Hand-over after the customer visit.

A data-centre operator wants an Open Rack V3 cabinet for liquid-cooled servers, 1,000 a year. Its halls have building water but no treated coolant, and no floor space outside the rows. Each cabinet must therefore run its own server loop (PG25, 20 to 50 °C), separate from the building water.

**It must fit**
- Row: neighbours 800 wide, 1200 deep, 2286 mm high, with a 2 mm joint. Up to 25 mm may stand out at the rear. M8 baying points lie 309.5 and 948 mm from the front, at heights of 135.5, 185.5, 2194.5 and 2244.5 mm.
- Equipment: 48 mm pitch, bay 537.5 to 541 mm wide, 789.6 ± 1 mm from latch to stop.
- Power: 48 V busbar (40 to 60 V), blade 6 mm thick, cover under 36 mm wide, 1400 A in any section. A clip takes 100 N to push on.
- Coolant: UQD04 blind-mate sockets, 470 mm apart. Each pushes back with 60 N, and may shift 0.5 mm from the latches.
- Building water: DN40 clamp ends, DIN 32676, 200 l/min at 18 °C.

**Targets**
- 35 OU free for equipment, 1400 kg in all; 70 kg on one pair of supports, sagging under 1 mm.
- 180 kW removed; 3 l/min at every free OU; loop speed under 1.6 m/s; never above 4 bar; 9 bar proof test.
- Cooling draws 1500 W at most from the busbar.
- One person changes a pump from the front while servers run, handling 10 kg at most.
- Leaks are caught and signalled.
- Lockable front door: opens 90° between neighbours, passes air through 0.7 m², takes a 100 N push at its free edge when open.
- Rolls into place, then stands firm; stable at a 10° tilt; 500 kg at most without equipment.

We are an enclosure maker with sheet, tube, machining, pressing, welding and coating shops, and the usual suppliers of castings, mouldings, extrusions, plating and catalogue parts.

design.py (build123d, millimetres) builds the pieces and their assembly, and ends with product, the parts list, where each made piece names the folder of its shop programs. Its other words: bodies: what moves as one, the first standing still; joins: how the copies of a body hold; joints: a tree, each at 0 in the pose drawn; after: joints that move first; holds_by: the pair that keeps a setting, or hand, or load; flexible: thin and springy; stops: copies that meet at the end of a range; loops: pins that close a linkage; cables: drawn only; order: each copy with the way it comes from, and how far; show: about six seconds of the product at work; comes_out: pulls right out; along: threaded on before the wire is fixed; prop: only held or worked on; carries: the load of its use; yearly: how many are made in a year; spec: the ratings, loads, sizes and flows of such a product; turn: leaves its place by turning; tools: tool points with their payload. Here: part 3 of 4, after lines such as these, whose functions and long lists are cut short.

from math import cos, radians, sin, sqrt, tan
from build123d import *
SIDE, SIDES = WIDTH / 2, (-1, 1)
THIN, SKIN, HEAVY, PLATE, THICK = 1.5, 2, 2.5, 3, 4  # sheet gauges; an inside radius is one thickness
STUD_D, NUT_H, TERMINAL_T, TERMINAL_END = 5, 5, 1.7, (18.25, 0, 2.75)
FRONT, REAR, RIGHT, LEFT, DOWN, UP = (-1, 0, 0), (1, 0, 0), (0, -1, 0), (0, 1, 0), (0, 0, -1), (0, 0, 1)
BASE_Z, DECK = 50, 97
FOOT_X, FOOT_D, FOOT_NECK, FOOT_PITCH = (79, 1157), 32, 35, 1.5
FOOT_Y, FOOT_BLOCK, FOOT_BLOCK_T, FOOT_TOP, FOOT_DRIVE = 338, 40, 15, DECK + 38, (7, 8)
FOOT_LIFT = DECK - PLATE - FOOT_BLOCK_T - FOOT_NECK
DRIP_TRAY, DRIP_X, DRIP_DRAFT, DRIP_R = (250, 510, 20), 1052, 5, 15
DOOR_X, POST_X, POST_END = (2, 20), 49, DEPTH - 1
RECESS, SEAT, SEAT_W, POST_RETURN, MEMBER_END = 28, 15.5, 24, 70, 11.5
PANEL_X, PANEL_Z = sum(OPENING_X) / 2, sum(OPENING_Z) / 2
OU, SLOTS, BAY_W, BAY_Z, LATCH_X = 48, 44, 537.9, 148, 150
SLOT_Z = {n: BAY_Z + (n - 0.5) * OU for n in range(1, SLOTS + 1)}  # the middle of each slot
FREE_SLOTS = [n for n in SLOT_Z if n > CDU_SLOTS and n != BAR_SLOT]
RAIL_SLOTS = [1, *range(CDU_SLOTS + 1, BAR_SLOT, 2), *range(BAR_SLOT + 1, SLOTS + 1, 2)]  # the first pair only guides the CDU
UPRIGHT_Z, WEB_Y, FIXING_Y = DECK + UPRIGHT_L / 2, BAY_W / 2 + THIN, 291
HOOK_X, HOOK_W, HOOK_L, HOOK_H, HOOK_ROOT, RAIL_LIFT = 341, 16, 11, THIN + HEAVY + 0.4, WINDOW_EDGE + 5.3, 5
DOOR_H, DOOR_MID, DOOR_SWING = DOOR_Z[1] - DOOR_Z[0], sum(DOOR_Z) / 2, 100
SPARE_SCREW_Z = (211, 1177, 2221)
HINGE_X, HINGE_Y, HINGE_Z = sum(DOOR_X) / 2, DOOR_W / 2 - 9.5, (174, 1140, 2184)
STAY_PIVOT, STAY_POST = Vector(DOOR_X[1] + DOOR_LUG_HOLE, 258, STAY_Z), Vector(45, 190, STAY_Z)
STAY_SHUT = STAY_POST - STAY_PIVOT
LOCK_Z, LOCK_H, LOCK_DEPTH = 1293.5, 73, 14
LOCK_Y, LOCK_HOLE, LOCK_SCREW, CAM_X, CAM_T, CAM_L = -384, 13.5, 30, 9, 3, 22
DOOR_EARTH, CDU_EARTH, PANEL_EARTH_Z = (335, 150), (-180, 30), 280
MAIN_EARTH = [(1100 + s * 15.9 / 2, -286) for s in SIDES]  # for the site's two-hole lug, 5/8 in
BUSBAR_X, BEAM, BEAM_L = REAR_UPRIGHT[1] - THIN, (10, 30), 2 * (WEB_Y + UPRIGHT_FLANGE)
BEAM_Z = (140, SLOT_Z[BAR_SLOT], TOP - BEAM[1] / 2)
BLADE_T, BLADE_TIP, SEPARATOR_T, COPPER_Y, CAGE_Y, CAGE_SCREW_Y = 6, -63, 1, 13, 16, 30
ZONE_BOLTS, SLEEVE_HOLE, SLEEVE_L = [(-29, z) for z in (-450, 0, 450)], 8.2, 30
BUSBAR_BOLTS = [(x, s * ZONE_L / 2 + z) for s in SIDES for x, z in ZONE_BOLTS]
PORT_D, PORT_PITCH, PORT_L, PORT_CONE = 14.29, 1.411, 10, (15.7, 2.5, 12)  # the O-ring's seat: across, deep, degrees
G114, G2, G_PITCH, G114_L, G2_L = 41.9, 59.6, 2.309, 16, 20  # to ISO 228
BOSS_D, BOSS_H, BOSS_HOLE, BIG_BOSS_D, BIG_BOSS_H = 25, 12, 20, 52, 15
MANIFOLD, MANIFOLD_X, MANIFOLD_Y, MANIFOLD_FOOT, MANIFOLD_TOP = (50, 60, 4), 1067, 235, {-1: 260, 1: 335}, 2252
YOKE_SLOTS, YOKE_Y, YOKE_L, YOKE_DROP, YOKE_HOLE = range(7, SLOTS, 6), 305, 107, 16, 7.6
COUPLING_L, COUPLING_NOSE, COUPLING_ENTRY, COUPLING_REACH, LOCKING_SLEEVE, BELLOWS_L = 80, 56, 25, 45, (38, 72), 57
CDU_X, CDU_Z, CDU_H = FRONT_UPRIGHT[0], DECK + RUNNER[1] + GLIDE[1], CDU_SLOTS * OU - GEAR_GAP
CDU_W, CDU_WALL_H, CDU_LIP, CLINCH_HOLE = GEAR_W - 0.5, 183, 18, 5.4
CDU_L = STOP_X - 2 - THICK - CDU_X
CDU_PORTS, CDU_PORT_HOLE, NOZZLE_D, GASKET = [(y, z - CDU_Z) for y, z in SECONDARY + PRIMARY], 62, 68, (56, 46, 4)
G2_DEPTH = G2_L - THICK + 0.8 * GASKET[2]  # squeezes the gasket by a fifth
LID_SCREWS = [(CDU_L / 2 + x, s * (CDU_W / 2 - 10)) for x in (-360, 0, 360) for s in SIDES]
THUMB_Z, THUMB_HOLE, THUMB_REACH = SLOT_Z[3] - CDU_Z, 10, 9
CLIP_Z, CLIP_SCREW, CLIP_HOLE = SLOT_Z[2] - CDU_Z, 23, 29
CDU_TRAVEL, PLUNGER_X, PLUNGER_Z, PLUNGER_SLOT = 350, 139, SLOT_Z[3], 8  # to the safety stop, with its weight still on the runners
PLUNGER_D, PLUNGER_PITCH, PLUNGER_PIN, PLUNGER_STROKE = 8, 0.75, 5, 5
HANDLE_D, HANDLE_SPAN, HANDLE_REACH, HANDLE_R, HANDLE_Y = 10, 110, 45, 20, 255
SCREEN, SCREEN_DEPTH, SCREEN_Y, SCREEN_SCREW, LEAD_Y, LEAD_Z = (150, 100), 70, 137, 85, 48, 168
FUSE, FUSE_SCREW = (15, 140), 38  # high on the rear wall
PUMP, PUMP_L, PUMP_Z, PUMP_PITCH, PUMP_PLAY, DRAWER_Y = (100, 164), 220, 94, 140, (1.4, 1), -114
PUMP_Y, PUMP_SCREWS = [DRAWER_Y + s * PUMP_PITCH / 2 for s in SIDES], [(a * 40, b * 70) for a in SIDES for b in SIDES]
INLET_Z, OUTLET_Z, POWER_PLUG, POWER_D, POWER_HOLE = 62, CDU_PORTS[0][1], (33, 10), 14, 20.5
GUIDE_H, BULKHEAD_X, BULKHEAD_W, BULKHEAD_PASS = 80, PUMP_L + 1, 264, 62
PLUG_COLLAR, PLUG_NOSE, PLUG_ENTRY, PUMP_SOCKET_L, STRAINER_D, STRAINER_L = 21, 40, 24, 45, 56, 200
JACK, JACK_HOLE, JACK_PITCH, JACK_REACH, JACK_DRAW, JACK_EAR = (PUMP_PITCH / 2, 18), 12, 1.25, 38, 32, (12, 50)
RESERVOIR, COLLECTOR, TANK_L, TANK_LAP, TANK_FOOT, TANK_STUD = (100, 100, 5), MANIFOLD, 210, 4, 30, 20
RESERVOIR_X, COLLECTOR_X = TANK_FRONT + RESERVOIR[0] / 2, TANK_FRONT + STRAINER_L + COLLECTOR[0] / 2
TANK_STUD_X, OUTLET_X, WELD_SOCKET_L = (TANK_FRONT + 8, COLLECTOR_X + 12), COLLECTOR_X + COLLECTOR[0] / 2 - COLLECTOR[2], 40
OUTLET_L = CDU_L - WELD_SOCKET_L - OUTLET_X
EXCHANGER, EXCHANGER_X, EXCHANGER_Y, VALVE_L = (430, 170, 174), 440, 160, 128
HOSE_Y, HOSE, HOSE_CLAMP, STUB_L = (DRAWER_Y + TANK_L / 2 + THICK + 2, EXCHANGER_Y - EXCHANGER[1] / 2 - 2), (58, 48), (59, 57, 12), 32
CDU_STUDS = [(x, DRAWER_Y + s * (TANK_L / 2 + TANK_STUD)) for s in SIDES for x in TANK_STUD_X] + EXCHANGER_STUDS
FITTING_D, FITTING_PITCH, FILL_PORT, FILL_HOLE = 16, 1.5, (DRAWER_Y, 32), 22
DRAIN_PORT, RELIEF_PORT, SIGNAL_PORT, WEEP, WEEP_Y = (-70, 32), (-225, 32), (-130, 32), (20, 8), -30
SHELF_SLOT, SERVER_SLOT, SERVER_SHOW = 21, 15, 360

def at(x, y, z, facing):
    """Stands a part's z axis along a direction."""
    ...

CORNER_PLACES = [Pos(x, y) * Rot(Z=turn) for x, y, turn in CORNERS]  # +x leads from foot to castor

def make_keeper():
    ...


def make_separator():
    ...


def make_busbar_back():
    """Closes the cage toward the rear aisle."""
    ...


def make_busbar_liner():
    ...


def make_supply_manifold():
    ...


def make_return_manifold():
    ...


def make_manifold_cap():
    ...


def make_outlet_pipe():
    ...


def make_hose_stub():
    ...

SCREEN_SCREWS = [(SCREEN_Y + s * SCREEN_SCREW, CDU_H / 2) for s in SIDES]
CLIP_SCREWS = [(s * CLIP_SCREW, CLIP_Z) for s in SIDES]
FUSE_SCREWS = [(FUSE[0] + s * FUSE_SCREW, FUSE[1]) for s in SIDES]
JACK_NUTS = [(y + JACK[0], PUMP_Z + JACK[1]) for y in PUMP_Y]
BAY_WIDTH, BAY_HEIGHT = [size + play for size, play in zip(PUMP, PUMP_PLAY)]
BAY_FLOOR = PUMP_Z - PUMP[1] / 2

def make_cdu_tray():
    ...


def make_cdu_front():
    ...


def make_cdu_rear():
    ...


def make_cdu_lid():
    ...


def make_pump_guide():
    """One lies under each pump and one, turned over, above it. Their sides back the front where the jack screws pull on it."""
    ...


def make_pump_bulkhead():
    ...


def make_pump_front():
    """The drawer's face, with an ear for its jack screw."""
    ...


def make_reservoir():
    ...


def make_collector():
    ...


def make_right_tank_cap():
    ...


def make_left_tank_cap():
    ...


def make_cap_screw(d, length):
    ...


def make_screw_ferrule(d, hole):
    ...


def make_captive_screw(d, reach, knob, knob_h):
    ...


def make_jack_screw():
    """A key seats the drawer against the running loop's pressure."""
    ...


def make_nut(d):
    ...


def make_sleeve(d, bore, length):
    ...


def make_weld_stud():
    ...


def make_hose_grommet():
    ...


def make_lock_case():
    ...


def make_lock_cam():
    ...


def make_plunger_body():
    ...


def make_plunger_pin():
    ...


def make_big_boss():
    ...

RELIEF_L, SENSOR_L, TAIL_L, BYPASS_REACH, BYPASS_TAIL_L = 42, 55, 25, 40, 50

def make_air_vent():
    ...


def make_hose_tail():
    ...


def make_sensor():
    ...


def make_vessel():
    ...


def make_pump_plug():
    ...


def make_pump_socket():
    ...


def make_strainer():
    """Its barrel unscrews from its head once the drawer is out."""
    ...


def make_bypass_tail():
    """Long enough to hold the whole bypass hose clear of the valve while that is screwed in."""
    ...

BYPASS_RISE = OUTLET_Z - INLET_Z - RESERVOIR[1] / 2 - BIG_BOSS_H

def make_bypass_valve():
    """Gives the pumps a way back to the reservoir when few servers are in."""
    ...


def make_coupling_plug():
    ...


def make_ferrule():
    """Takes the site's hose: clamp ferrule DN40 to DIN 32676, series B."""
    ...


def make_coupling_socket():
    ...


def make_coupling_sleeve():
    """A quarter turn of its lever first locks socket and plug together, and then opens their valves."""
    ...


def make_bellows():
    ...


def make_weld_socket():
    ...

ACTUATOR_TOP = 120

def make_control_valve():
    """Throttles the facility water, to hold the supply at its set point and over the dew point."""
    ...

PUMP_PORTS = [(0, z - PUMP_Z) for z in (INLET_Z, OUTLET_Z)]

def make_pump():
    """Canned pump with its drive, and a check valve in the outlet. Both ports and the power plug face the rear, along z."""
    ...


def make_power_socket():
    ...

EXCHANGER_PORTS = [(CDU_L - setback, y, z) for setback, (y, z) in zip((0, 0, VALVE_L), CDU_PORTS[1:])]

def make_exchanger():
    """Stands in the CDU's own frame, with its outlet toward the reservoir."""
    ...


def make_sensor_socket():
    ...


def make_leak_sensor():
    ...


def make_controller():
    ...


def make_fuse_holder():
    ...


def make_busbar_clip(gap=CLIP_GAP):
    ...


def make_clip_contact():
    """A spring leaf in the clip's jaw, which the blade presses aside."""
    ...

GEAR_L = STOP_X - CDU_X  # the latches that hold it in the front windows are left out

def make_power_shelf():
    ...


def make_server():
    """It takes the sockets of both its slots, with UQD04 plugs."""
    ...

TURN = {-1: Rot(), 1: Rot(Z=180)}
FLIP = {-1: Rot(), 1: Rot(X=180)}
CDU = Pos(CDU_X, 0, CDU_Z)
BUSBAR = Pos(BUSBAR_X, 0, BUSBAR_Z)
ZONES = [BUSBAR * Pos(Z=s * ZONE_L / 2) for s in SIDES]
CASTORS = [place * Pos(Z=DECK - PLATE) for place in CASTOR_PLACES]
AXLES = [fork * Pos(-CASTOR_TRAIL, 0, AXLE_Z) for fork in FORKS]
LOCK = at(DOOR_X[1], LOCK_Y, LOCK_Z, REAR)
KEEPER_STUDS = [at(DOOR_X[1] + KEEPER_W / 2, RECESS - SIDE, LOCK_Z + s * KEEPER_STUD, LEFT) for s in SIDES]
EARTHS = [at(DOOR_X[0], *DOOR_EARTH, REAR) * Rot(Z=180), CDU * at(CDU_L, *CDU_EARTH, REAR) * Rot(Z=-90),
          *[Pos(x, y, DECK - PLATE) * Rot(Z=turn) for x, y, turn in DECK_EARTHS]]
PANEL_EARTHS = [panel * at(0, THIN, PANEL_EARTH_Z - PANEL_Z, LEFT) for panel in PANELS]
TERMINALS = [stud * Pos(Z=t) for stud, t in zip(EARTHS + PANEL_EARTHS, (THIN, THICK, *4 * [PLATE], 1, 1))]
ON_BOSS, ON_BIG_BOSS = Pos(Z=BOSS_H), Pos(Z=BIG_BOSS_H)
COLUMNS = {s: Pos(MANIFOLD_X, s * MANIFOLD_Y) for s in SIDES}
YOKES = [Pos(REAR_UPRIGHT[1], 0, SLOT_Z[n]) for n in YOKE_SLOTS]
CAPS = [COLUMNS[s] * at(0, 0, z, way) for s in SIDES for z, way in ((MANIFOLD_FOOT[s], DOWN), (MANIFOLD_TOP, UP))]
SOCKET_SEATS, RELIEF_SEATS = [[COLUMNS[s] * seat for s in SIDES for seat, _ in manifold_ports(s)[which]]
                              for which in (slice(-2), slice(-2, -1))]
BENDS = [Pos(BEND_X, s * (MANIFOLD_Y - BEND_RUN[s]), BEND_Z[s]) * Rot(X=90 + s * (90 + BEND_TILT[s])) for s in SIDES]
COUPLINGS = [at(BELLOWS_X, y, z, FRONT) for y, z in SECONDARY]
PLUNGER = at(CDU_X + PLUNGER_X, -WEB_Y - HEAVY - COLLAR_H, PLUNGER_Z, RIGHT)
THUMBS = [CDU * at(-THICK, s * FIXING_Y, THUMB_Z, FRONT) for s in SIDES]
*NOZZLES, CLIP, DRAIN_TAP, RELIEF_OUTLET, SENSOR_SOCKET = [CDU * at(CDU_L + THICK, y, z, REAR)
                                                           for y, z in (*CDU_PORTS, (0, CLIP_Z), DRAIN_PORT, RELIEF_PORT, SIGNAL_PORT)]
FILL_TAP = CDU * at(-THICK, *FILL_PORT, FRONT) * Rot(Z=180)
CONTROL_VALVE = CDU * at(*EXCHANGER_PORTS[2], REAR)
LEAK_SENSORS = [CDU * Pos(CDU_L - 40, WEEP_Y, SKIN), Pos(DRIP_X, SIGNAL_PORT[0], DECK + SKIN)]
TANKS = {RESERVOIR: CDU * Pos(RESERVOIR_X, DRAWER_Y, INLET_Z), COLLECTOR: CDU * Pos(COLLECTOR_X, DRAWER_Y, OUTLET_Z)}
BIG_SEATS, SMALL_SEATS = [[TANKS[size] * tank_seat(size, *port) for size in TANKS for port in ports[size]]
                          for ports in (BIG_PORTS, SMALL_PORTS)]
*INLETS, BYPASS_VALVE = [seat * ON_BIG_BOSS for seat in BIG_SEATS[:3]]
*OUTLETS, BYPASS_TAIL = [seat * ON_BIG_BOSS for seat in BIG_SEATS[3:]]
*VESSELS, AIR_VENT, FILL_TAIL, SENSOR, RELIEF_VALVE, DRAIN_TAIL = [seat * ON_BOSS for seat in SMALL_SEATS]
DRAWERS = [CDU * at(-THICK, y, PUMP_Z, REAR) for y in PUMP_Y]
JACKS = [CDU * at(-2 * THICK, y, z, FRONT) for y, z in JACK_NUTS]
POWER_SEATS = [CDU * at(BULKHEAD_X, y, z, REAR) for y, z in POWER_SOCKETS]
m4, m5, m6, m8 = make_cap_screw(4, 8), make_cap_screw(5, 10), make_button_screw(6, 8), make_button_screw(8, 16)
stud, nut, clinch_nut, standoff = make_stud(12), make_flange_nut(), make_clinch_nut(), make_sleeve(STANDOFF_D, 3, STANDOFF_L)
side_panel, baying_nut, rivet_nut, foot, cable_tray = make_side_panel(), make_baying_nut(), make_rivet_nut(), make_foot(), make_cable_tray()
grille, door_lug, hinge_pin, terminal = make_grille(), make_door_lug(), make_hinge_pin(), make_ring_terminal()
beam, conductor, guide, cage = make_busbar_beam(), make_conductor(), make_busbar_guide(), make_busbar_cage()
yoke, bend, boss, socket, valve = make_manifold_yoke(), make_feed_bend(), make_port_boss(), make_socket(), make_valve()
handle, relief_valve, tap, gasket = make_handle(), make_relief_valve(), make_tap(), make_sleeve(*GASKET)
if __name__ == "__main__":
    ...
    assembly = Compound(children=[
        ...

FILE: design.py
        *[at(DOOR_X[1], LOCK_Y, z, REAR) * m4 for z in SPARE_SCREW_Z],  # Door screw
        *[LOCK * Pos(0, s * LOCK_SCREW, 4) * m4 for s in SIDES],  # Door screw
        LOCK * make_lock_case(),  # Lock case-1
        LOCK * make_lock_cam(),  # Lock cam-1
        Pos(DOOR_X[1], RECESS + SKIN - SIDE, LOCK_Z) * make_keeper(),  # Keeper-1
        *[place * stud for place in KEEPER_STUDS],  # Keeper stud

        *[place * Pos(Z=2 * SKIN) * nut for place in KEEPER_STUDS],  # Keeper nut
        *[place * stud for place in EARTHS],  # Earth stud
        *[place * make_weld_stud() for place in PANEL_EARTHS],  # Panel earth stud
        *[Pos(x, y, DECK - PLATE) * stud for x, y in MAIN_EARTH],  # Earth stud
        *[place * terminal for place in TERMINALS],  # Ring terminal
        *[place * Pos(Z=TERMINAL_T) * nut for place in TERMINALS],  # Earth nut
        *[Pos(x, y, DECK) * nut for x, y in MAIN_EARTH],  # Earth nut
        *[zone * make_separator() for zone in ZONES],  # Separator
        *[zone * FLIP[s] * conductor for s in SIDES for zone in ZONES],  # Conductor
        *[zone * FLIP[s] * guide for s in SIDES for zone in ZONES],  # Busbar guide
        *[BUSBAR * FLIP[s] * cage for s in SIDES],  # Busbar cage
        BUSBAR * make_busbar_back(),  # Busbar back-1
        *[zone * make_busbar_liner() for zone in ZONES],  # Busbar liner
        *[BUSBAR * at(x, -SLEEVE_L / 2, z, LEFT) * make_sleeve(8, 4.3, SLEEVE_L) for x, z in BUSBAR_BOLTS],  # Insulating sleeve
        *[BUSBAR * at(x, CAGE_Y + THIN, z, LEFT) * make_cap_screw(4, 45) for x, z in BUSBAR_BOLTS],  # Busbar bolt
        *[BUSBAR * at(x, -CAGE_Y - THIN, z, RIGHT) * make_nut(4) for x, z in BUSBAR_BOLTS],  # Busbar nut
        *[at(BUSBAR_X - THIN, s * CAGE_SCREW_Y, z, FRONT) * m4 for z in BEAM_Z for s in SIDES],  # Cage screw
        COLUMNS[-1] * make_supply_manifold(),  # Supply manifold-1
        COLUMNS[1] * make_return_manifold(),  # Return manifold-1
        *[place * boss for place in SOCKET_SEATS],  # Socket boss
        *[place * ON_BOSS * socket for place in SOCKET_SEATS],  # Server socket
        *[place * make_manifold_cap() for place in CAPS],  # Manifold cap
        *[place * Pos(Z=THICK) * boss for place in CAPS],  # Cap boss
        *[place * Pos(Z=THICK) * ON_BOSS * valve for place in CAPS],  # Bleed valve
        *[place * boss for place in RELIEF_SEATS],  # Relief boss
        *[place * ON_BOSS * relief_valve for place in RELIEF_SEATS],  # Thermal relief valve
        *[place * yoke for place in YOKES],  # Manifold yoke
        *[place * at(PLATE, s * FIXING_Y, 0, REAR) * m6 for place in YOKES for s in SIDES],  # Manifold screw
        *[place * bend for place in BENDS],  # Feed bend
        *[place * Pos(Z=-BELLOWS_L) * make_bellows() for place in COUPLINGS],  # Bellows
        *[place * make_coupling_socket() for place in COUPLINGS],  # Coupling socket
        *[place * make_coupling_sleeve() for place in COUPLINGS],  # Coupling sleeve
        PLUNGER * make_plunger_body(),  # Plunger body-1
        PLUNGER * make_plunger_pin(),  # Plunger pin-1
        CDU * make_cdu_tray(),  # CDU tray-1
        CDU * make_cdu_front(),  # CDU front-1
        CDU * Pos(X=CDU_L) * make_cdu_rear(),  # CDU rear-1
        CDU * Pos(Z=CDU_WALL_H) * make_cdu_lid(),  # CDU lid-1
        *[CDU * at(x, y, CDU_WALL_H - SKIN, DOWN) * clinch_nut for x, y in LID_SCREWS],  # Clinch nut
        *[CDU * Pos(x, y, CDU_WALL_H + THIN) * m4 for x, y in LID_SCREWS],  # CDU screw
        *[CDU * at(-THICK - 4, y, z, FRONT) * m4 for y, z in SCREEN_SCREWS],  # CDU screw
        *[CDU * at(CDU_L + THICK + 3, y, z, REAR) * m4 for y, z in CLIP_SCREWS],  # CDU screw
        *[CDU * at(CDU_L - 4, y, z, FRONT) * m4 for y, z in FUSE_SCREWS],  # CDU screw
        *[CDU * Pos(-THICK, s * HANDLE_Y, CDU_H / 2) * Rot(X=90) * handle for s in SIDES],  # Handle
        *[place * make_screw_ferrule(6, THUMB_HOLE) for place in THUMBS],  # Thumb screw ferrule
        *[place * make_captive_screw(6, THUMB_REACH, 24, 8) for place in THUMBS],  # Thumb screw
        *[CDU * Pos(0, y, BAY_FLOOR + (s > 0) * BAY_HEIGHT) * FLIP[s] * make_pump_guide() for y in PUMP_Y for s in SIDES],  # Pump guide
        CDU * Pos(X=BULKHEAD_X) * make_pump_bulkhead(),  # Pump bulkhead-1
        CDU * at(BULKHEAD_X, *FILL_PORT, REAR) * make_hose_grommet(),  # Hose grommet-1
        *[CDU * at(-SKIN, y, z, FRONT) * baying_nut for y, z in JACK_NUTS],  # Jack nut
        *[place * make_power_socket() for place in POWER_SEATS],  # Power socket
        *[place * Pos(Z=SKIN) * make_nut(20) for place in POWER_SEATS],  # Power socket nut
        TANKS[RESERVOIR] * make_reservoir(),  # Reservoir-1
        TANKS[COLLECTOR] * make_collector(),  # Collector-1
        CDU * Pos(0, DRAWER_Y - TANK_L / 2) * make_right_tank_cap(),  # Right tank cap-1
        CDU * Pos(0, DRAWER_Y + TANK_L / 2) * make_left_tank_cap(),  # Left tank cap-1
        *[place * make_big_boss() for place in BIG_SEATS],  # Pump boss
        *[place * boss for place in SMALL_SEATS],  # Tank boss
        *[place * make_pump_socket() for place in INLETS + OUTLETS],  # Pump socket
        BYPASS_VALVE * make_bypass_valve(),  # Bypass valve-1
        BYPASS_TAIL * make_bypass_tail(),  # Bypass tail-1
        *[place * make_vessel() for place in VESSELS],  # Expansion vessel
        AIR_VENT * make_air_vent(),  # Air vent-1
        SENSOR * make_sensor(),  # Sensor-1
        RELIEF_VALVE * relief_valve,  # Relief valve-1
        *[place * make_hose_tail() for place in (FILL_TAIL, DRAIN_TAIL)],  # Hose tail
        *[place * tap for place in (FILL_TAP, DRAIN_TAP)],  # Tap
        RELIEF_OUTLET * tap,  # Relief outlet-1
        CDU * at(OUTLET_X, *CDU_PORTS[0], REAR) * make_outlet_pipe(),  # Outlet pipe-1
        CDU * at(OUTLET_X + OUTLET_L, *CDU_PORTS[0], REAR) * make_weld_socket(),  # Weld socket-1
        TANKS[RESERVOIR] * at(0, TANK_L / 2, 0, LEFT) * make_hose_stub(),  # Hose stub-1
        CDU * at(RESERVOIR_X, HOSE_Y[0], INLET_Z, LEFT) * make_sleeve(*HOSE, HOSE_Y[1] - HOSE_Y[0]),  # Link hose-1
        *[CDU * at(RESERVOIR_X, y - s * 6, INLET_Z, (0, -s, 0)) * make_sleeve(*HOSE_CLAMP) for s, y in zip(SIDES, HOSE_Y)],  # Hose clamp
        CDU * make_exchanger(),  # Heat exchanger-1
        CONTROL_VALVE * make_control_valve(),  # Control valve-1
        *[place * Pos(Z=-THICK - G2_DEPTH) * gasket for place in NOZZLES],  # Gasket
        CONTROL_VALVE * Pos(Z=-G2_DEPTH) * gasket,  # Gasket-5
        *[place * make_coupling_plug() for place in NOZZLES[:2]],  # Coupling plug
        *[place * make_ferrule() for place in NOZZLES[2:]],  # Ferrule
        *[CDU * Pos(x, y) * stud for x, y in CDU_STUDS],  # CDU stud
        *[CDU * Pos(x, y, SKIN + THICK) * nut for x, y in CDU_STUDS],  # CDU nut
        CLIP * make_busbar_clip(),  # Busbar clip-1
        *[CLIP * TURN[s] * make_clip_contact() for s in SIDES],  # Clip contact
        CDU * at(CDU_L, *FUSE, FRONT) * make_fuse_holder(),  # Fuse holder-1
        CDU * at(-THICK, SCREEN_Y, CDU_H / 2, REAR) * make_controller(),  # Controller-1
        *[place * make_leak_sensor() for place in LEAK_SENSORS],  # Leak sensor
        SENSOR_SOCKET * make_sensor_socket(),  # Sensor socket-1
        *[place * make_pump() for place in DRAWERS],  # Pump
        *[place * make_pump_front() for place in DRAWERS],  # Pump front
        *[place * at(x, y, -THICK, DOWN) * m5 for place in DRAWERS for x, y in PUMP_SCREWS],  # Pump screw
        *[CDU * Pos(-2 * THICK, y, PUMP_Z) * Rot(X=90) * handle for y in PUMP_Y],  # Handle
        *[place * make_screw_ferrule(8, JACK_HOLE) for place in JACKS],  # Jack screw ferrule
        *[place * make_jack_screw() for place in JACKS],  # Jack screw
        *[place * Pos(*PUMP_PORTS[1], PUMP_L) * make_strainer() for place in DRAWERS],  # Strainer
        *[place * Pos(*port, PUMP_L + length) * make_pump_plug()
          for place in DRAWERS for port, length in zip(PUMP_PORTS, (0, STRAINER_L))],  # Pump plug
        Pos(CDU_X, 0, SLOT_Z[SERVER_SLOT] - OU / 2 + THIN) * make_server(),  # Server-1
        Pos(CDU_X, 0, SLOT_Z[SHELF_SLOT] - OU / 2 + THIN) * make_power_shelf(),  # Power shelf-1
    ])


def copies(name, last, first=1):
    return [f"{name}-{n}" for n in range(first, last + 1)]


def share(name, count, n):
    """The nth lot of so many copies."""
    return copies(name, count * n, count * (n - 1) + 1)


def join(how, names, *hosts):
    """Joins the copies to the hosts, in equal shares."""
    return [[name, hosts[i * len(hosts) // len(names)], how] for i, name in enumerate(names)]


def put(names, way, travel=None):
    names = [names] if isinstance(names, str) else names
    return {"put": names, "path": way} if travel is None else {"put": names, "from": way, "travel": travel}


def group(name, first, *steps):
    return {"group": name, "steps": [{"put": [first]}, *steps]}


def both_sides(name, count, travel, inward=False):
    """The first half of the copies comes from the right and the rest from the left, or each from inside."""
    ways = (LEFT, RIGHT) if inward else (RIGHT, LEFT)
    return [put(share(name, count // 2, n), way, travel) for n, way in enumerate(ways, 1)]


def made(material, finish, *names, **more):
    return {name: {"folder": name.lower().replace(" ", "_"), "material": material, "finish": finish, **more} for name in names}


def bought(name, material, finish, grams, *threads):
    return {"bought": name, "material": material, "finish": finish, "grams": grams, "threads": list(threads)}


def thread(d, pitch, z0, z1, male=False, x=0, y=0):
    return {"male": male, "d": d, "pitch": pitch, "from": [x, y, z0], "to": [x, y, z1]}


def point(place, x=0, y=0, z=0):
    return list((place * Pos(x, y, z)).position)


def cable(d, finish, *route):
    return {"d": d, "finish": finish, "through": [list(stop) for stop in route]}


def earth_lead(body, start, end, *loop):
    """6 mm2 between two ring terminals, with a slack loop."""
    return cable(4.5, "green rubber", (body, point(start, *TERMINAL_END), list(start.x_axis.direction)), *loop,
                 ("frame", point(end, *TERMINAL_END), list(-end.x_axis.direction)))


def in_cdu(x, y, z, way):
    return "cdu", point(CDU, x, y, z), way


def tip(place, z, sign, body="cdu"):
    """A cable's end on a fitting's axis; it runs along that axis (1) or against it (-1)."""
    return body, point(place, z=z), list(place.z_axis.direction * sign)


def cdu_lead(n, d, finish, turn_off, *route):
    """The nth lead leaves the controller, runs back between tanks and exchanger, and turns off to what it serves."""
    z = LEAD_Z - 9 * n
    return cable(d, finish, in_cdu(SCREEN_DEPTH - THICK, LEAD_Y + 30, z - 35, REAR), in_cdu(170, LEAD_Y, z, REAR),
                 in_cdu(turn_off, LEAD_Y, z, REAR), *route)


PAINT, STEEL, ZINC, BLACK, RUBBER = "#404040 paint", "stainless steel", "zinc steel", "black plastic", "black rubber"
WETTED = "stainless steel 316", STEEL
CASTOR = "low-profile twin-wheel swivel castor 50, plate 124 x 60, 600 kg"
KEY_LOCK = "flush quarter-turn key lock, case 73 x 21, cam 22"
POWER_CLIP = "Open Rack 48 V busbar clip, 100 A, jaws float 3 in its flange"

INDEX_PLUNGER = "mini indexing plunger M8 x 0.75, sprung pin 5 x 5, pull knob with rest position"
THUMB_SCREW = "captive panel screw M6, knurled head 24, in a press-in ferrule 10, float 1"
JACK_SCREW = "captive jack screw M8, knurled head 28 with a hexagon socket 6, collared in a press-in ferrule 12, float 1"
COUPLING = "dry-disconnect coupling DN40, socket with weld end, whose lever locks it and then opens both valves, EPDM, Cv 60"
PORT_STUD, BIG_STUD = thread(PORT_D, PORT_PITCH, 0, -PORT_L, male=True), thread(G114, G_PITCH, 0, -G114_L, male=True)
G2_STUD, PANEL_STUD = thread(G2, G_PITCH, 0, -G2_L, male=True), thread(FITTING_D, FITTING_PITCH, 0, -8, male=True)
MEMBERS = ["Right lower member-1", "Right upper member-1", "Left lower member-1", "Left upper member-1"]
POSTS = ["Right front post-1", "Right rear post-1", "Left front post-1", "Left rear post-1"]
UPRIGHTS, STILES = copies("Front upright", 2) + copies("Rear upright", 2), ["Lock stile-1", "Hinge stile-1"]
MANIFOLDS, TANK_CAPS = ["Supply manifold-1", "Return manifold-1"], ["Right tank cap-1", "Left tank cap-1"]
RAILS, YOKE_COUNT, SOCKET_COUNT = len(RAIL_SLOTS), len(YOKE_SLOTS), len(FREE_SLOTS)
STANDOFF_HOSTS = [host for upper, lower, first, second in ((1, 0, 0, 1), (3, 2, 3, 2))
                  for host in (MEMBERS[upper], MEMBERS[lower], POSTS[first], POSTS[second])]
CDU_PIECES = {1: ["CDU tray", "CDU front", "CDU rear", "CDU lid", "Pump bulkhead", "Reservoir", "Collector", "Right tank cap",
                  "Left tank cap", "Bypass valve", "Bypass tail", "Air vent", "Sensor", "Relief valve", "Relief outlet", "Outlet pipe",
                  "Weld socket", "Hose stub", "Link hose", "Heat exchanger", "Control valve", "Busbar clip", "Fuse holder", "Controller",
                  "Leak sensor", "Sensor socket", "Hose grommet"],
              2: ["Handle", "Thumb screw ferrule", "Jack nut", "Power socket", "Power socket nut", "Expansion vessel", "Hose tail", "Tap",
                  "Hose clamp", "Coupling plug", "Ferrule", "Clip contact"],
              4: ["Pump guide", "Pump socket"], 5: ["Gasket"], 6: ["Clinch nut", "Pump boss"], 7: ["Tank boss", "CDU stud", "CDU nut"],
              12: ["CDU screw"]}
FOOT_TURNS, THUMB_TURNS, JACK_TURNS = FOOT_LIFT / FOOT_PITCH * 360, 6 * 360, JACK_DRAW / JACK_PITCH * 360
DOOR_OPEN, HINGE = {"lock": 90, "door": DOOR_SWING}, {"at": [HINGE_X, HINGE_Y, HINGE_Z[0]], "axis": DOWN}


def earthing(n):
    return [f"Earth stud-{n}", f"Ring terminal-{n}", f"Earth nut-{n}"]


def manifold_weldment(n, outside):
    """Manifold 1 is the supply, and 2 the return."""
    return group(f"manifold {n}", MANIFOLDS[n - 1], put(share("Socket boss", SOCKET_COUNT, n), FRONT, 20), put(f"Relief boss-{n}", outside, 20),
                 *[put(f"{name}-{i}", way, 20) for name in ("Manifold cap", "Cap boss") for i, way in ((2 * n - 1, DOWN), (2 * n, UP))],
                 put(f"Feed bend-{n}", REAR, 100), put(f"Bellows-{n}", FRONT, 50), put([f"Coupling socket-{n}", f"Coupling sleeve-{n}"], FRONT, 50))


def pump_drawer(n):
    return group(f"drawer {n}", f"Pump front-{n}", put(f"Handle-{n + 2}", FRONT, 20), put([f"Jack screw ferrule-{n}", f"Jack screw-{n}"], FRONT, 50),
                 put(f"Pump-{n}", REAR, 50), put(share("Pump screw", 4, n), FRONT, 20), put(f"Strainer-{n}", REAR, 30),
                 put(share("Pump plug", 2, n), REAR, 30))


product = {
    "name": "Open Rack V3 liquid-cooled cabinet",
    "yearly": 1000,
    "pieces": {
        **made("mild steel S235", PAINT, "Base pan", "Cross beam", "Sill", "Runner", "Front upright", "Rear upright", "Header",
               "Anchor block", "Busbar beam", "Reinforcing bar", "Lock stile", "Hinge stile", "Door lug", "Stay block", "Panel hanger",
               "Door rail", "Handle", "CDU front", "CDU rear", "Pump front"),
        **made("structural steel S355", PAINT, "Doubler", "Door bracket", "Post bracket"),
        **made("structural steel S355", PAINT, "Foot block", threads=[thread(10, FOOT_PITCH, 0, FOOT_BLOCK_T)]),
        **made("steel DC01", PAINT, *[name[:-2] for name in POSTS + MEMBERS], "Roof", "Side panel", "Door", "Grille",
               "Side tie", "Cable tray", "Anchor plate", "CDU tray", "CDU lid", "Pump guide", "Pump bulkhead"),
        **made("galvanised steel DX51D", ZINC, "Rail", "Busbar cage", "Busbar back"),
        **made("stainless steel 304", STEEL, "Supply manifold", "Return manifold", "Manifold cap", "Manifold yoke", "Feed bend",
               "Reservoir", "Collector", "Right tank cap", "Left tank cap", "Outlet pipe", "Hose stub", "Hinge pin", "Keeper", "Door stay"),
        **made("copper", "silver", "Conductor"),
        **made("PC-ABS V0", BLACK, "Busbar guide"),
        **made("PVC", BLACK, "Drip tray"),
        **made("PC V0", BLACK, "Separator", "Busbar liner"),
        # Door, stay and castor screws go in with thread locker
        **{name: {"bought": "ISO4762 M4x8"} for name in ("Door screw", "Cage screw", "CDU screw")},
        **{name: {"bought": "ISO7380 M6x8"} for name in ("Bar screw", "Tray screw", "Manifold screw")},
        **{name: {"bought": "STUD M5x12"} for name in ("Keeper stud", "Earth stud", "CDU stud")},
        **{name: bought("serrated flange nut M5 to DIN 6923", ZINC, ZINC, 2.1, thread(STUD_D, 0.8, 0, NUT_H))
           for name in ("Keeper nut", "Earth nut", "CDU nut")},
        **{name: bought("flanged hexagon weld nut M8", "mild steel S235", PAINT, 12, thread(8, 1.25, -0.3, -9))
           for name in ("Baying nut", "Jack nut")},
        "Clinch nut": {"bought": "CLINCH M4"},
        "Pump screw": {"bought": "ISO4762 M5x10"},
        "Anchor screw": {"bought": "ISO7380 M6x12"},
        "Castor screw": {"bought": "ISO7380 M8x16"},
        "Busbar bolt": {"bought": "ISO4762 M4x45"},
        "Busbar nut": {"bought": "ISO10511 M4"},
        "Foot lock nut": {"bought": "ISO4032 M10"},
        "Standoff": {"bought": "STANDOFF M3x16"},
        "Grommet": bought("edge grommet for an opening 300 x 50 in 2 mm sheet", "rubber EPDM", RUBBER, 12),
        "Hose grommet": bought("grommet, bore 16, for a hole of 22 in 2 mm sheet", "rubber EPDM", RUBBER, 2),
        "Glide": bought("self-adhesive wear strip of MoS2-filled nylon, 30 x 3, 850 long", "PA6", BLACK, 87),
        "Panel earth stud": bought("earthing weld stud M5 x 12 with a flange of 13, steel 4.8, copper plated", "mild steel S235", "copper", 2.5,
                                   thread(STUD_D, 0.8, 2, 12, male=True)),
        "Panel screw": bought("countersunk screw M3 x 8 for thin sheet, undercut head 5.6 x 1.3, black", "steel", PAINT, 0.5,
                              thread(3, 0.5, -1.3, -8, male=True)),
        "Bonding screw": bought("countersunk earthing screw M4 x 6, toothed undercut head 6.4 x 1.2, paint-clearing thread", ZINC, ZINC, 0.6,
                                thread(4, 0.7, -1.2, -6, male=True)),
        "Stay screw": bought("low-head shoulder screw M6 x 5, shoulder 8 x 3.5", "stainless steel 303", STEEL, 5, thread(6, 1, 0, -5, male=True)),
        "Rivet nut": bought("steel rivet nut M4, low head 6.9, as set", ZINC, ZINC, 1.1, thread(4, 0.7, -5.5, -10)),
        "Thumb screw ferrule": bought(THUMB_SCREW, "stainless steel 303", STEEL, 10),
        "Thumb screw": bought(THUMB_SCREW, "stainless steel 303", STEEL, 32, thread(6, 1, -THICK, -THUMB_REACH, male=True)),
        "Jack screw ferrule": bought(JACK_SCREW, "stainless steel 303", STEEL, 14),
        "Jack screw": bought(JACK_SCREW, "stainless steel 303", STEEL, 85, thread(8, JACK_PITCH, -THICK, -JACK_REACH, male=True)),
        "Insulating sleeve": bought("round spacer M4 x 30, bore 4.3, outside 8, nylon V0", "PA6 V0", "white plastic", 1),
        "Ring terminal": bought("tubular crimp ring terminal M5, 6 mm2", "copper", "tin", 2),
        "Foot": bought("levelling foot M10 x 100, stem 8.8 with a hexagon of 7 on top, base 32, 900 kg", ZINC, "chrome", 190,
                       thread(10, FOOT_PITCH, FOOT_NECK, FOOT_TOP - FOOT_DRIVE[1], male=True)),
        "Castor plate": bought(CASTOR, ZINC, ZINC, 170),
        "Castor fork": bought(CASTOR, ZINC, ZINC, 180),
        "Castor wheel": bought(CASTOR, "PA6", "#3a3a3a plastic", 70),
        "Lock case": bought(KEY_LOCK, "PA6-GF30", BLACK, 30),
        "Lock cam": bought(KEY_LOCK, ZINC, ZINC, 20),
        "Plunger body": bought(INDEX_PLUNGER, ZINC, ZINC, 8, thread(PLUNGER_D, PLUNGER_PITCH, 0, -5, male=True)),
        "Plunger pin": bought(INDEX_PLUNGER, "stainless steel 303", BLACK, 8),
        **{name: bought("weld boss with a 9/16-18 port to ISO 11926-1", *WETTED, 35, thread(PORT_D, PORT_PITCH, BOSS_H - 3, -THICK))
           for name in ("Socket boss", "Cap boss", "Relief boss", "Tank boss")},
        "Pump boss": bought("weld boss with a G1 1/4 port to ISO 1179-1", *WETTED, 100, thread(G114, G_PITCH, BIG_BOSS_H, -THICK)),
        "Server socket": bought("UQD04 blind-mate socket, self-sealing, 9/16-18 stud with EPDM O-ring, Cv 0.8", *WETTED, 95, PORT_STUD),
        "Bleed valve": bought("vent and drain valve, 9/16-18 stud with EPDM O-ring, 16 bar", *WETTED, 40, PORT_STUD),
        "Thermal relief valve": bought("relief valve 3.5 bar with hose tail, 9/16-18 stud with EPDM O-ring", *WETTED, 80, PORT_STUD),
        "Relief valve": bought("relief valve 3.3 bar with hose tail, 9/16-18 stud with EPDM O-ring", *WETTED, 80, PORT_STUD),
        "Air vent": bought("automatic air vent with leak-proof cap, 10 bar, 9/16-18 stud with EPDM O-ring", *WETTED, 110, PORT_STUD),
        "Hose tail": bought("hose tail 10, 9/16-18 stud with EPDM O-ring", *WETTED, 35, PORT_STUD),
        "Expansion vessel": bought("EPDM diaphragm vessel 1.2 l, precharged to 0.7 bar, 9/16-18 stud with O-ring", *WETTED, 900, PORT_STUD),
        "Sensor": bought("pressure and temperature sensor, 0 to 6 bar, 9/16-18 stud with EPDM O-ring", *WETTED, 90, PORT_STUD),
        "Tap": bought("fill and drain tap, M16 x 1.5 panel stud with hose tail 10, 16 bar", *WETTED, 90, PANEL_STUD),
        "Relief outlet": bought("open elbow, M16 x 1.5 panel stud with hose tail 10", *WETTED, 70, PANEL_STUD),
        "Bypass valve": bought("differential bypass valve DN32, set to 1.8 bar, G1 1/4 stud with EPDM ring, hose tail 32", *WETTED, 600, BIG_STUD),
        "Bypass tail": bought("hose tail 32 x 40, G1 1/4 stud with EPDM ring", *WETTED, 240, BIG_STUD),
        "Pump socket": bought("dry-break blind-mate socket DN32, G1 1/4 stud with EPDM ring, float 2, Cv 25", *WETTED, 400, BIG_STUD),
        "Pump plug": bought("dry-break blind-mate plug DN32, G1 1/4 stud with EPDM ring, Cv 25", *WETTED, 280, BIG_STUD),
        "Pump": bought("canned coolant pump with check valve, 48 V 620 W, 160 l/min free, 3.5 bar shut off", *WETTED, 6000,
                       *[thread(G114, G_PITCH, PUMP_L, PUMP_L - G114_L - 1, x=x, y=y) for x, y in PUMP_PORTS],
                       *[thread(5, 0.8, 0, 10, x=x, y=y) for x, y in PUMP_SCREWS]),
        "Strainer": bought("in-line strainer 50 um, G1 1/4 with EPDM ring, Cv 20", *WETTED, 800, BIG_STUD,
                           thread(G114, G_PITCH, STRAINER_L, STRAINER_L - G114_L - 1)),
        "Link hose": bought("EPDM coolant hose, bore 48, wall 5, 76 long, bursts at 20 bar", "rubber EPDM", RUBBER, 75),
        "Hose clamp": bought("worm-drive hose clamp 50 to 70, 12 wide", "stainless steel 304", STEEL, 18),
        "Gasket": bought("flat gasket 56 x 46 x 4 for G2", "rubber EPDM", RUBBER, 4),
        "Weld socket": bought("G2 socket with weld end 48.3 x 2", *WETTED, 330, thread(G2, G_PITCH, WELD_SOCKET_L, WELD_SOCKET_L - G2_DEPTH)),
        "Coupling plug": bought("dry-disconnect coupling DN40, plug with G2 stud, EPDM, Cv 60", *WETTED, 600, G2_STUD),
        "Coupling socket": bought(COUPLING, *WETTED, 900),
        "Coupling sleeve": bought(COUPLING, *WETTED, 450),
        "Bellows": bought("braided bellows DN40 with weld ends 48.3 x 2, 16 bar, float 2", *WETTED, 180),
        "Ferrule": bought("adapter G2 to clamp ferrule DN40, DIN 32676 series B", *WETTED, 550, G2_STUD),
        "Control valve": bought("modulating ball valve DN40, G2, 16 bar, Cv 45, with its 48 V 5 W actuator", *WETTED, 2600,
                                thread(G2, G_PITCH, 0, THICK - G2_L, male=True), thread(G2, G_PITCH, VALVE_L, VALVE_L - G2_DEPTH)),
        "Heat exchanger": bought("brazed plate heat exchanger, rated 200 kW, 16 bar", *WETTED, 32000,
                                 *[{**thread(G2, G_PITCH, 0, 0), "from": [x, y, z], "to": [x - G2_DEPTH, y, z]} for x, y, z in EXCHANGER_PORTS]),
        "Controller": bought("panel PLC with touch screen, dew-point sensor and fused pump outputs, 48 V 20 W", "PC-ABS V0", BLACK, 700),
        "Fuse holder": bought("covered fuse holder with a 40 A fuse, 80 V DC", "PA6 V0", BLACK, 60),
        "Leak sensor": bought("self-adhesive spot leak sensor with two-core lead", "PC-ABS V0", BLACK, 15),
        "Sensor socket": bought("sealed two-pole panel socket M16 x 1.5, with its plug", "PA6 V0", BLACK, 20, PANEL_STUD),
        "Power socket": bought("blind-mate power and signal socket, 48 V 20 A, M20 x 1.5, insert floats 2", "PBT-GF30 V0", BLACK, 15,
                               thread(20, 1.5, 0, 13, male=True)),
        "Power socket nut": bought("lock nut M20 x 1.5", "brass C360", "nickel", 6, thread(20, 1.5, 0, 5)),
        "Busbar clip": bought(POWER_CLIP, "PBT-GF30 V0", BLACK, 56),
        "Clip contact": {**bought(POWER_CLIP, "phosphor bronze", "silver", 2), "flexible": True},
        "Server": {**bought("liquid-cooled server, open rack 2OU, clip and plugs float 3", ZINC, ZINC, 35000), "prop": True},
        "Power shelf": {**bought("power shelf, open rack 1OU, 48 V output, clip floats 3", ZINC, ZINC, 17000), "prop": True},
    },
    "bodies": {
        "frame": ["Base pan-1"],
        "door": ["Door-1", "Lock stile-1", "Hinge stile-1", "Lock case-1", "Stay screw-1", *earthing(1), *copies("Grille", 10),
                 *copies("Door rail", 2), *copies("Door bracket", 3), *copies("Door lug", 2), *copies("Door screw", 5)],
        "cam": ["Lock cam-1"],
        "stay": ["Door stay-1"],
        "cdu": [copy for count, names in CDU_PIECES.items() for name in names for copy in copies(name, count)] + earthing(2),
        "plunger": ["Plunger pin-1"],
        "server": ["Server-1"],
        **{f"pump {n}": [f"Pump-{n}", f"Pump front-{n}", f"Handle-{n + 2}", f"Jack screw ferrule-{n}", f"Strainer-{n}",
                         *share("Pump screw", 4, n), *share("Pump plug", 2, n)] for n in (1, 2)},
        **{f"{body} {n}": [f"{name}-{n}"] for n in (1, 2)
           for body, name in (("thumb screw", "Thumb screw"), ("jack", "Jack screw"), ("sleeve", "Coupling sleeve"))},
        **{f"foot {n}": [f"Foot-{n}", f"Foot lock nut-{n}"] for n in range(1, 5)},
        **{f"fork {n}": [f"Castor fork-{n}"] for n in range(1, 5)},
        **{f"wheels {n}": share("Castor wheel", 2, n) for n in range(1, 5)},
    },
    "joins": [
        # The frame is MIG stitch welded in a jig
        *join("weld", copies("Cross beam", 2) + copies("Sill", 2) + copies("Doubler", 4) + copies("Foot block", 4) + copies("Runner", 2)
              + UPRIGHTS + POSTS + MEMBERS[::2] + ["Stay block-1"], "Base pan-1"),
        *join("weld", copies("Header", 2) + POSTS + MEMBERS[1::2], "Roof-1"),
        *join("weld", UPRIGHTS, *copies("Header", 2)),
        *join("weld", UPRIGHTS, *2 * copies("Side tie", 2)),
        *[pair for n in (1, 2) for pair in join("weld", copies("Sill", 2), f"Cross beam-{n}")
          + join("weld", copies("Busbar beam", 3), f"Rear upright-{n}") + join("weld", MEMBERS, POSTS[n - 1], POSTS[n + 1])],
        *join("weld", copies("Anchor block", 4), *copies("Cross beam", 2)),
        *join("weld", copies("Post bracket", 3), "Left front post-1"),
        # Nuts are projection welded, studs by discharge, and grilles by spots; the rest of door, panels and the CDU's case is MIG welded
        *join("weld", copies("Baying nut", 16), *MEMBERS),
        *join("weld", copies("Panel earth stud", 2), *copies("Side panel", 2)),
        *join("weld", copies("Panel hanger", 4), *copies("Side panel", 2)),
        # The lock stile and the door rails are stitched to the door along both edges
        *join("weld", copies("Grille", 10) + copies("Door bracket", 3) + copies("Door rail", 2) + STILES, "Door-1"),
        *[pair for stile in STILES for pair in join("weld", copies("Door rail", 2), stile)], ["Door lug-1", "Door rail-1", "weld"],
        *join("weld", copies("Door bracket", 3) + ["Door lug-2"], "Hinge stile-1"),
        *join("weld", ["CDU front-1", "CDU rear-1", "Pump bulkhead-1"], "CDU tray-1"),
        *join("weld", copies("Handle", 2) + copies("Jack nut", 2) + copies("Pump guide", 4), "CDU front-1"),
        *join("weld", copies("Pump guide", 4), "Pump bulkhead-1"),
        *join("weld", copies("Handle", 4, 3), *copies("Pump front", 2)),
        # Stainless pieces are TIG welded under argon, with a copper plug in each boss
        *join("weld", copies("Hinge pin", 3), *copies("Post bracket", 3)),
        *[pair for name, count in (("Socket boss", 2 * SOCKET_COUNT), ("Relief boss", 2), ("Manifold cap", 4), ("Feed bend", 2))
          for pair in join("weld", copies(name, count), *MANIFOLDS)],
        *join("weld", copies("Cap boss", 4), *copies("Manifold cap", 4)),
        *[pair for name in MANIFOLDS for pair in join("weld", copies("Manifold yoke", YOKE_COUNT), name)],
        *[pair for name in ("Feed bend", "Coupling socket") for pair in join("weld", copies("Bellows", 2), *copies(name, 2))],
        *join("weld", TANK_CAPS + copies("Pump boss", 3) + copies("Tank boss", 4), "Reservoir-1"),
        *join("weld", TANK_CAPS + copies("Pump boss", 6, 4) + copies("Tank boss", 7, 5) + ["Outlet pipe-1"], "Collector-1"),
        ["Weld socket-1", "Outlet pipe-1", "weld"], ["Hose stub-1", "Left tank cap-1", "weld"],
        *join("press", ["Hose stub-1", "Heat exchanger-1"], "Link hose-1"), *join("clamp", copies("Hose clamp", 2), "Link hose-1"),
        # Self-clinching parts, rivet nuts, and the rails' pegs
        *join("press", copies("Standoff", 16), *STANDOFF_HOSTS),
        *join("press", copies("Keeper stud", 2), "Right front post-1"),
        *join("press", copies("Earth stud", 2), "Door-1", "CDU rear-1"), *join("press", copies("Earth stud", 8, 3), "Base pan-1"),
        *join("press", copies("CDU stud", 7) + copies("Clinch nut", 6), "CDU tray-1"),
        *join("press", copies("Thumb screw ferrule", 2), "CDU front-1"),
        *join("press", copies("Jack screw ferrule", 2), *copies("Pump front", 2)),
        *join("crimp", copies("Rivet nut", 8), "Base pan-1"),
        *join("snap", copies("Rail", 2 * RAILS), *copies("Front upright", 2)),
        *join("snap", copies("Rail", 2 * RAILS), *copies("Rear upright", 2)),
        # Stuck on with acrylic adhesive tape
        *join("glue", copies("Glide", 2), *copies("Runner", 2)), *join("glue", copies("Busbar liner", 2), "Busbar back-1"),
        *join("glue", copies("Leak sensor", 2), "CDU tray-1", "Drip tray-1"), ["Drip tray-1", "Base pan-1", "glue"],
        # The shelf is latched in as well, and slides out like a server
        *[["Power shelf-1", f"Rail-{RAIL_SLOTS.index(SHELF_SLOT) + first}", "rests"] for first in (1, RAILS + 1)],
    ],
    "joints": [
        {"name": "lock", "type": "hinge", "on": "door", "moves": "cam", "at": point(LOCK), "axis": FRONT, "range": [0, 90],
         "holds_by": ["Lock cam-1", "Lock case-1"]},
        # The door lifts off only when it stands open
        {"name": "door", "type": "hinge", "on": "frame", "moves": "door", **HINGE, "range": [0, DOOR_SWING], "after": {"lock": 90}},
        {"name": "stay", "type": "hinge", "on": "door", "moves": "stay", "at": list(STAY_PIVOT), "axis": UP},
        # Off its thread, a thumb screw stays in its ferrule and travels with the CDU
        *[{"name": f"thumb screw {n}", "type": "screw", "on": "frame", "moves": f"thumb screw {n}", "axis": FRONT, "pitch": 1,
           "at": point(place), "range": [0, THUMB_TURNS], "comes_out": True} for n, place in enumerate(THUMBS, 1)],
        *[{"name": f"sleeve {n}", "type": "hinge", "on": "frame", "moves": f"sleeve {n}", "at": point(place), "axis": way, "range": [0, 90],
           "holds_by": [f"Coupling sleeve-{n}", f"Coupling socket-{n}"]} for n, place, way in zip((1, 2), COUPLINGS, (REAR, FRONT))],
        {"name": "plunger", "type": "slide", "on": "frame", "moves": "plunger", "at": point(PLUNGER), "axis": RIGHT,
         "range": [0, PLUNGER_STROKE], "holds_by": ["Plunger pin-1", "Plunger body-1"]},
        # With the plunger pulled, and its hoses and leads off, the CDU comes right out onto a lift trolley
        {"name": "cdu", "type": "slide", "on": "frame", "moves": "cdu", "at": point(CDU), "axis": FRONT, "range": [0, CDU_TRAVEL],
         "after": {**DOOR_OPEN, **{f"thumb screw {n}": THUMB_TURNS for n in (1, 2)}, **{f"sleeve {n}": 90 for n in (1, 2)}}},
        # A jack screw's collar takes the drawer with it, further than the plugs enter their sockets
        *[{"name": f"jack {n}", "type": "screw", "on": "cdu", "moves": f"jack {n}", "axis": FRONT, "pitch": JACK_PITCH, "at": point(place),
           "range": [0, JACK_TURNS], "comes_out": True} for n, place in enumerate(JACKS, 1)],
        *[{"name": f"pump {n}", "type": "slide", "on": "cdu", "moves": f"pump {n}", "at": point(place), "axis": FRONT, "comes_out": True,
           "range": [0, PUMP_L + STRAINER_L + PLUG_COLLAR + PLUG_ENTRY], "after": {**DOOR_OPEN, f"jack {n}": JACK_TURNS}}
          for n, place in enumerate(DRAWERS, 1)],
        {"name": "server", "type": "slide", "on": "frame", "moves": "server", "at": [CDU_X, 0, SLOT_Z[SERVER_SLOT]], "axis": FRONT,
         "range": [0, GEAR_L], "comes_out": True, "after": DOOR_OPEN},
        # To level the cabinet a foot also screws 9 further down, through its slackened nut
        *[{"name": f"foot {n}", "type": "screw", "on": "frame", "moves": f"foot {n}", "at": point(place), "axis": UP, "pitch": FOOT_PITCH,
           "range": [0, FOOT_TURNS], "holds_by": [f"Foot lock nut-{n}", f"Doubler-{n}"]} for n, place in enumerate(CORNER_PLACES, 1)],
        *[{"name": f"swivel {n}", "type": "hinge", "on": "frame", "moves": f"fork {n}", "at": point(place), "axis": UP}
          for n, place in enumerate(CASTORS, 1)],
        *[{"name": f"wheels {n}", "type": "hinge", "on": f"fork {n}", "moves": f"wheels {n}", "at": point(place),
           "axis": list(place.y_axis.direction)} for n, place in enumerate(AXLES, 1)],
    ],
    "loops": [{"between": ["stay", "frame"], "type": "slot", "at": list(STAY_POST), "axis": UP, "along": list(STAY_SHUT.normalized())}],

    "stops": [{"joint": "door", "at": 0, "between": ["Lock stile-1", "Right front post-1"]},
              {"joint": "door", "at": DOOR_SWING, "between": ["Door stay-1", "Stay screw-2"]},
              {"joint": "cdu", "at": 0, "between": ["CDU front-1", "Front upright-1"]},
              {"joint": "cdu", "at": CDU_TRAVEL, "between": ["CDU tray-1", "Plunger pin-1"]},
              *[{"joint": f"pump {n}", "at": 0, "between": [f"Pump front-{n}", "CDU front-1"]} for n in (1, 2)],
              {"joint": "server", "at": 0, "between": ["Server-1", "Rear upright-1"]}],
    "cables": [
        # Each of these two has a bight, which pays out as the door opens or the CDU slides
        earth_lead("door", TERMINALS[0], TERMINALS[2], ("frame", [55, 275, 145], REAR), ("frame", [100, 280, 125], DOWN),
                   ("frame", [60, 285, 104], FRONT)),
        earth_lead("cdu", TERMINALS[1], TERMINALS[3], in_cdu(CDU_L, CDU_EARTH[0], -18, FRONT), ("frame", [850, -80, 105], FRONT)),
        *[earth_lead("frame", TERMINALS[6 + i], TERMINALS[4 + i], ("frame", [PANEL_X - s * 110, s * 355, 190], DOWN))
          for i, s in enumerate(SIDES)],
        # Plus from the clip through the fuse to the controller, and its return; from there a lead to each pump, sensor and valve
        cable(6, "red rubber", in_cdu(CDU_L - 11, -4, CLIP_Z, FRONT), in_cdu(CDU_L - 55, -4, 105, UP), in_cdu(CDU_L - 24, -4, FUSE[1], REAR)),
        cdu_lead(0, 6, "red rubber", 690, in_cdu(CDU_L - 24, FUSE[0] + 19, FUSE[1], REAR)),
        cdu_lead(1, 6, RUBBER, 640, in_cdu(CDU_L - 11, 4, CLIP_Z, REAR)),
        cdu_lead(2, 5, RUBBER, 620, in_cdu(690, -20, 100, RIGHT), in_cdu(690, -130, 100, RIGHT), tip(SENSOR, SENSOR_L, -1)),
        cdu_lead(3, 5, RUBBER, 610, in_cdu(668, 75, 98, LEFT), in_cdu(700, 190, CDU_PORTS[3][1] + ACTUATOR_TOP - 60, UP)),
        cdu_lead(4, 4, RUBBER, 580, in_cdu(650, -40, 60, RIGHT), tip(SENSOR_SOCKET, -TAIL_L, 1)),
        cdu_lead(5, 4, RUBBER, 560, ("cdu", point(LEAK_SENSORS[0], -20, 0, 5), REAR)),
        *[cdu_lead(6 + i, 7, RUBBER, 215, in_cdu(275, 10, z, RIGHT), tip(seat, 13, -1)) for i, (seat, z) in enumerate(zip(POWER_SEATS, (110, 100)))],
        cable(4, RUBBER, tip(SENSOR_SOCKET, 16, 1), ("frame", [DRIP_X - 60, SIGNAL_PORT[0], 140], DOWN),
              ("frame", point(LEAK_SENSORS[1], -20, 0, 5), REAR)),
        # EPDM hoses for 16 bar, with ear clamps: bypass, fill, drain, and the reliefs' outlets into the drip tray
        # Between the pump bays the fill hose has a worm-drive clamp, screwed from above
        cable(40, RUBBER, ("cdu", point(BYPASS_VALVE, BYPASS_REACH, 0, BYPASS_RISE), REAR), tip(BYPASS_TAIL, BYPASS_TAIL_L, -1)),
        *[cable(15, RUBBER, tip(start, length, 1), tip(end, -TAIL_L, 1))
          for start, length, end in ((FILL_TAIL, TAIL_L, FILL_TAP), (DRAIN_TAIL, TAIL_L, DRAIN_TAP), (RELIEF_VALVE, RELIEF_L, RELIEF_OUTLET))],
        *[cable(13, RUBBER, tip(seat * ON_BOSS, RELIEF_L, 1, "frame"), ("frame", [MANIFOLD_X + 30, s * 360, 290], DOWN),
                ("frame", [MANIFOLD_X + 70, s * MANIFOLD_Y, DECK + SKIN + 8], DOWN)) for s, seat in zip(SIDES, RELIEF_SEATS)],
    ],
    "order": [
        {"put": ["Base pan-1"]}, put(copies("Earth stud", 8, 3) + copies("Foot block", 4), DOWN, 60),
        *[group(f"beam {n}", f"Cross beam-{n}", put(share("Anchor block", 2, n), UP, 60)) for n in (1, 2)],
        put(["@beam 1", "@beam 2"], DOWN, 60), put(copies("Sill", 2), DOWN, 60),
        put([*copies("Doubler", 4), *copies("Runner", 2), "Stay block-1"], UP, 30),
        put(UPRIGHTS, UP, 30), put(copies("Header", 2), UP, 30), put(copies("Busbar beam", 3), REAR, 40),
        *both_sides("Side tie", 2, 20, inward=True),
        group("hinge post", "Left front post-1", put(copies("Post bracket", 3), FRONT, 50), put(copies("Hinge pin", 3), UP, 20)),
        group("lock post", "Right front post-1", put(copies("Keeper stud", 2), RIGHT, 20)),
        put(["@lock post", "Right rear post-1", "@hinge post", "Left rear post-1"], UP, 30),
        *[step for i, (inside, outside) in enumerate(2 * [(LEFT, RIGHT)] + 2 * [(RIGHT, LEFT)]) for step in (
            group(f"member {i}", MEMBERS[i], put(share("Baying nut", 4, i + 1), inside, 40)), put(f"@member {i}", outside, 40))],
        put("Roof-1", UP, 40),
        *both_sides("Rivet nut", 8, 20), *both_sides("Standoff", 16, 25, inward=True), put(copies("Grommet", 2) + copies("Glide", 2), UP, 20),
        *[put([f"Castor plate-{n}", f"Castor fork-{n}", *share("Castor wheel", 2, n)], DOWN, 70) for n in range(1, 5)],
        put(copies("Castor screw", 16), DOWN, 20), put(copies("Foot", 4), DOWN, 100), put(copies("Foot lock nut", 4), UP, 35),
        put(copies("Anchor plate", 4), DOWN, 20), put(copies("Anchor screw", 8), DOWN, 20),
        group("busbar", "Busbar cage-2", put(copies("Busbar guide", 4, 3), LEFT, 20), put(copies("Insulating sleeve", 6), LEFT, 20),
              put(copies("Conductor", 4, 3), LEFT, 30), put("Separator-1", LEFT, 30), put("Separator-2", LEFT, 30),
              put(copies("Conductor", 2), LEFT, 30), put(copies("Busbar guide", 2), LEFT, 20), put("Busbar cage-1", LEFT, 20),
              put(copies("Busbar bolt", 6), LEFT, 50), put(copies("Busbar nut", 6), RIGHT, 20)),
        group("back", "Busbar back-1", put("Busbar liner-1", FRONT, 20), put("Busbar liner-2", FRONT, 20)),
        *[put(name, [[-10, 0, 0], [0, 0, -24], [-1100, 0, 0]]) for name in ("@back", "@busbar")], put(copies("Cage screw", 6), FRONT, 20),
        manifold_weldment(1, RIGHT), manifold_weldment(2, LEFT),
        group("manifolds", "@manifold 1", put(copies("Manifold yoke", YOKE_COUNT), REAR, 100), put("@manifold 2", FRONT, 200),
              put(["Bleed valve-1", "Bleed valve-3"], DOWN, 20), put(["Bleed valve-2", "Bleed valve-4"], UP, 20),
              *both_sides("Thermal relief valve", 2, 20), put(copies("Server socket", 2 * SOCKET_COUNT), FRONT, 30)),
        put("@manifolds", [[60, 0, 0], [0, 0, -25], [250, 0, 0]]), put(copies("Manifold screw", 2 * YOKE_COUNT), REAR, 20),
        put("Drip tray-1", REAR, 300), put("Leak sensor-2", UP, 20),
        *[put(share("Rail", RAILS, n), [[0, 0, RAIL_LIFT], [0, y, 0]]) for n, y in ((1, 30), (2, -30))],
        *both_sides("Bonding screw", 2 * RAILS, 20, inward=True),
        put(["Reinforcing bar-1", *copies("Cable tray", 4)], FRONT, 200), put(copies("Bar screw", 2) + copies("Tray screw", 8), FRONT, 20),
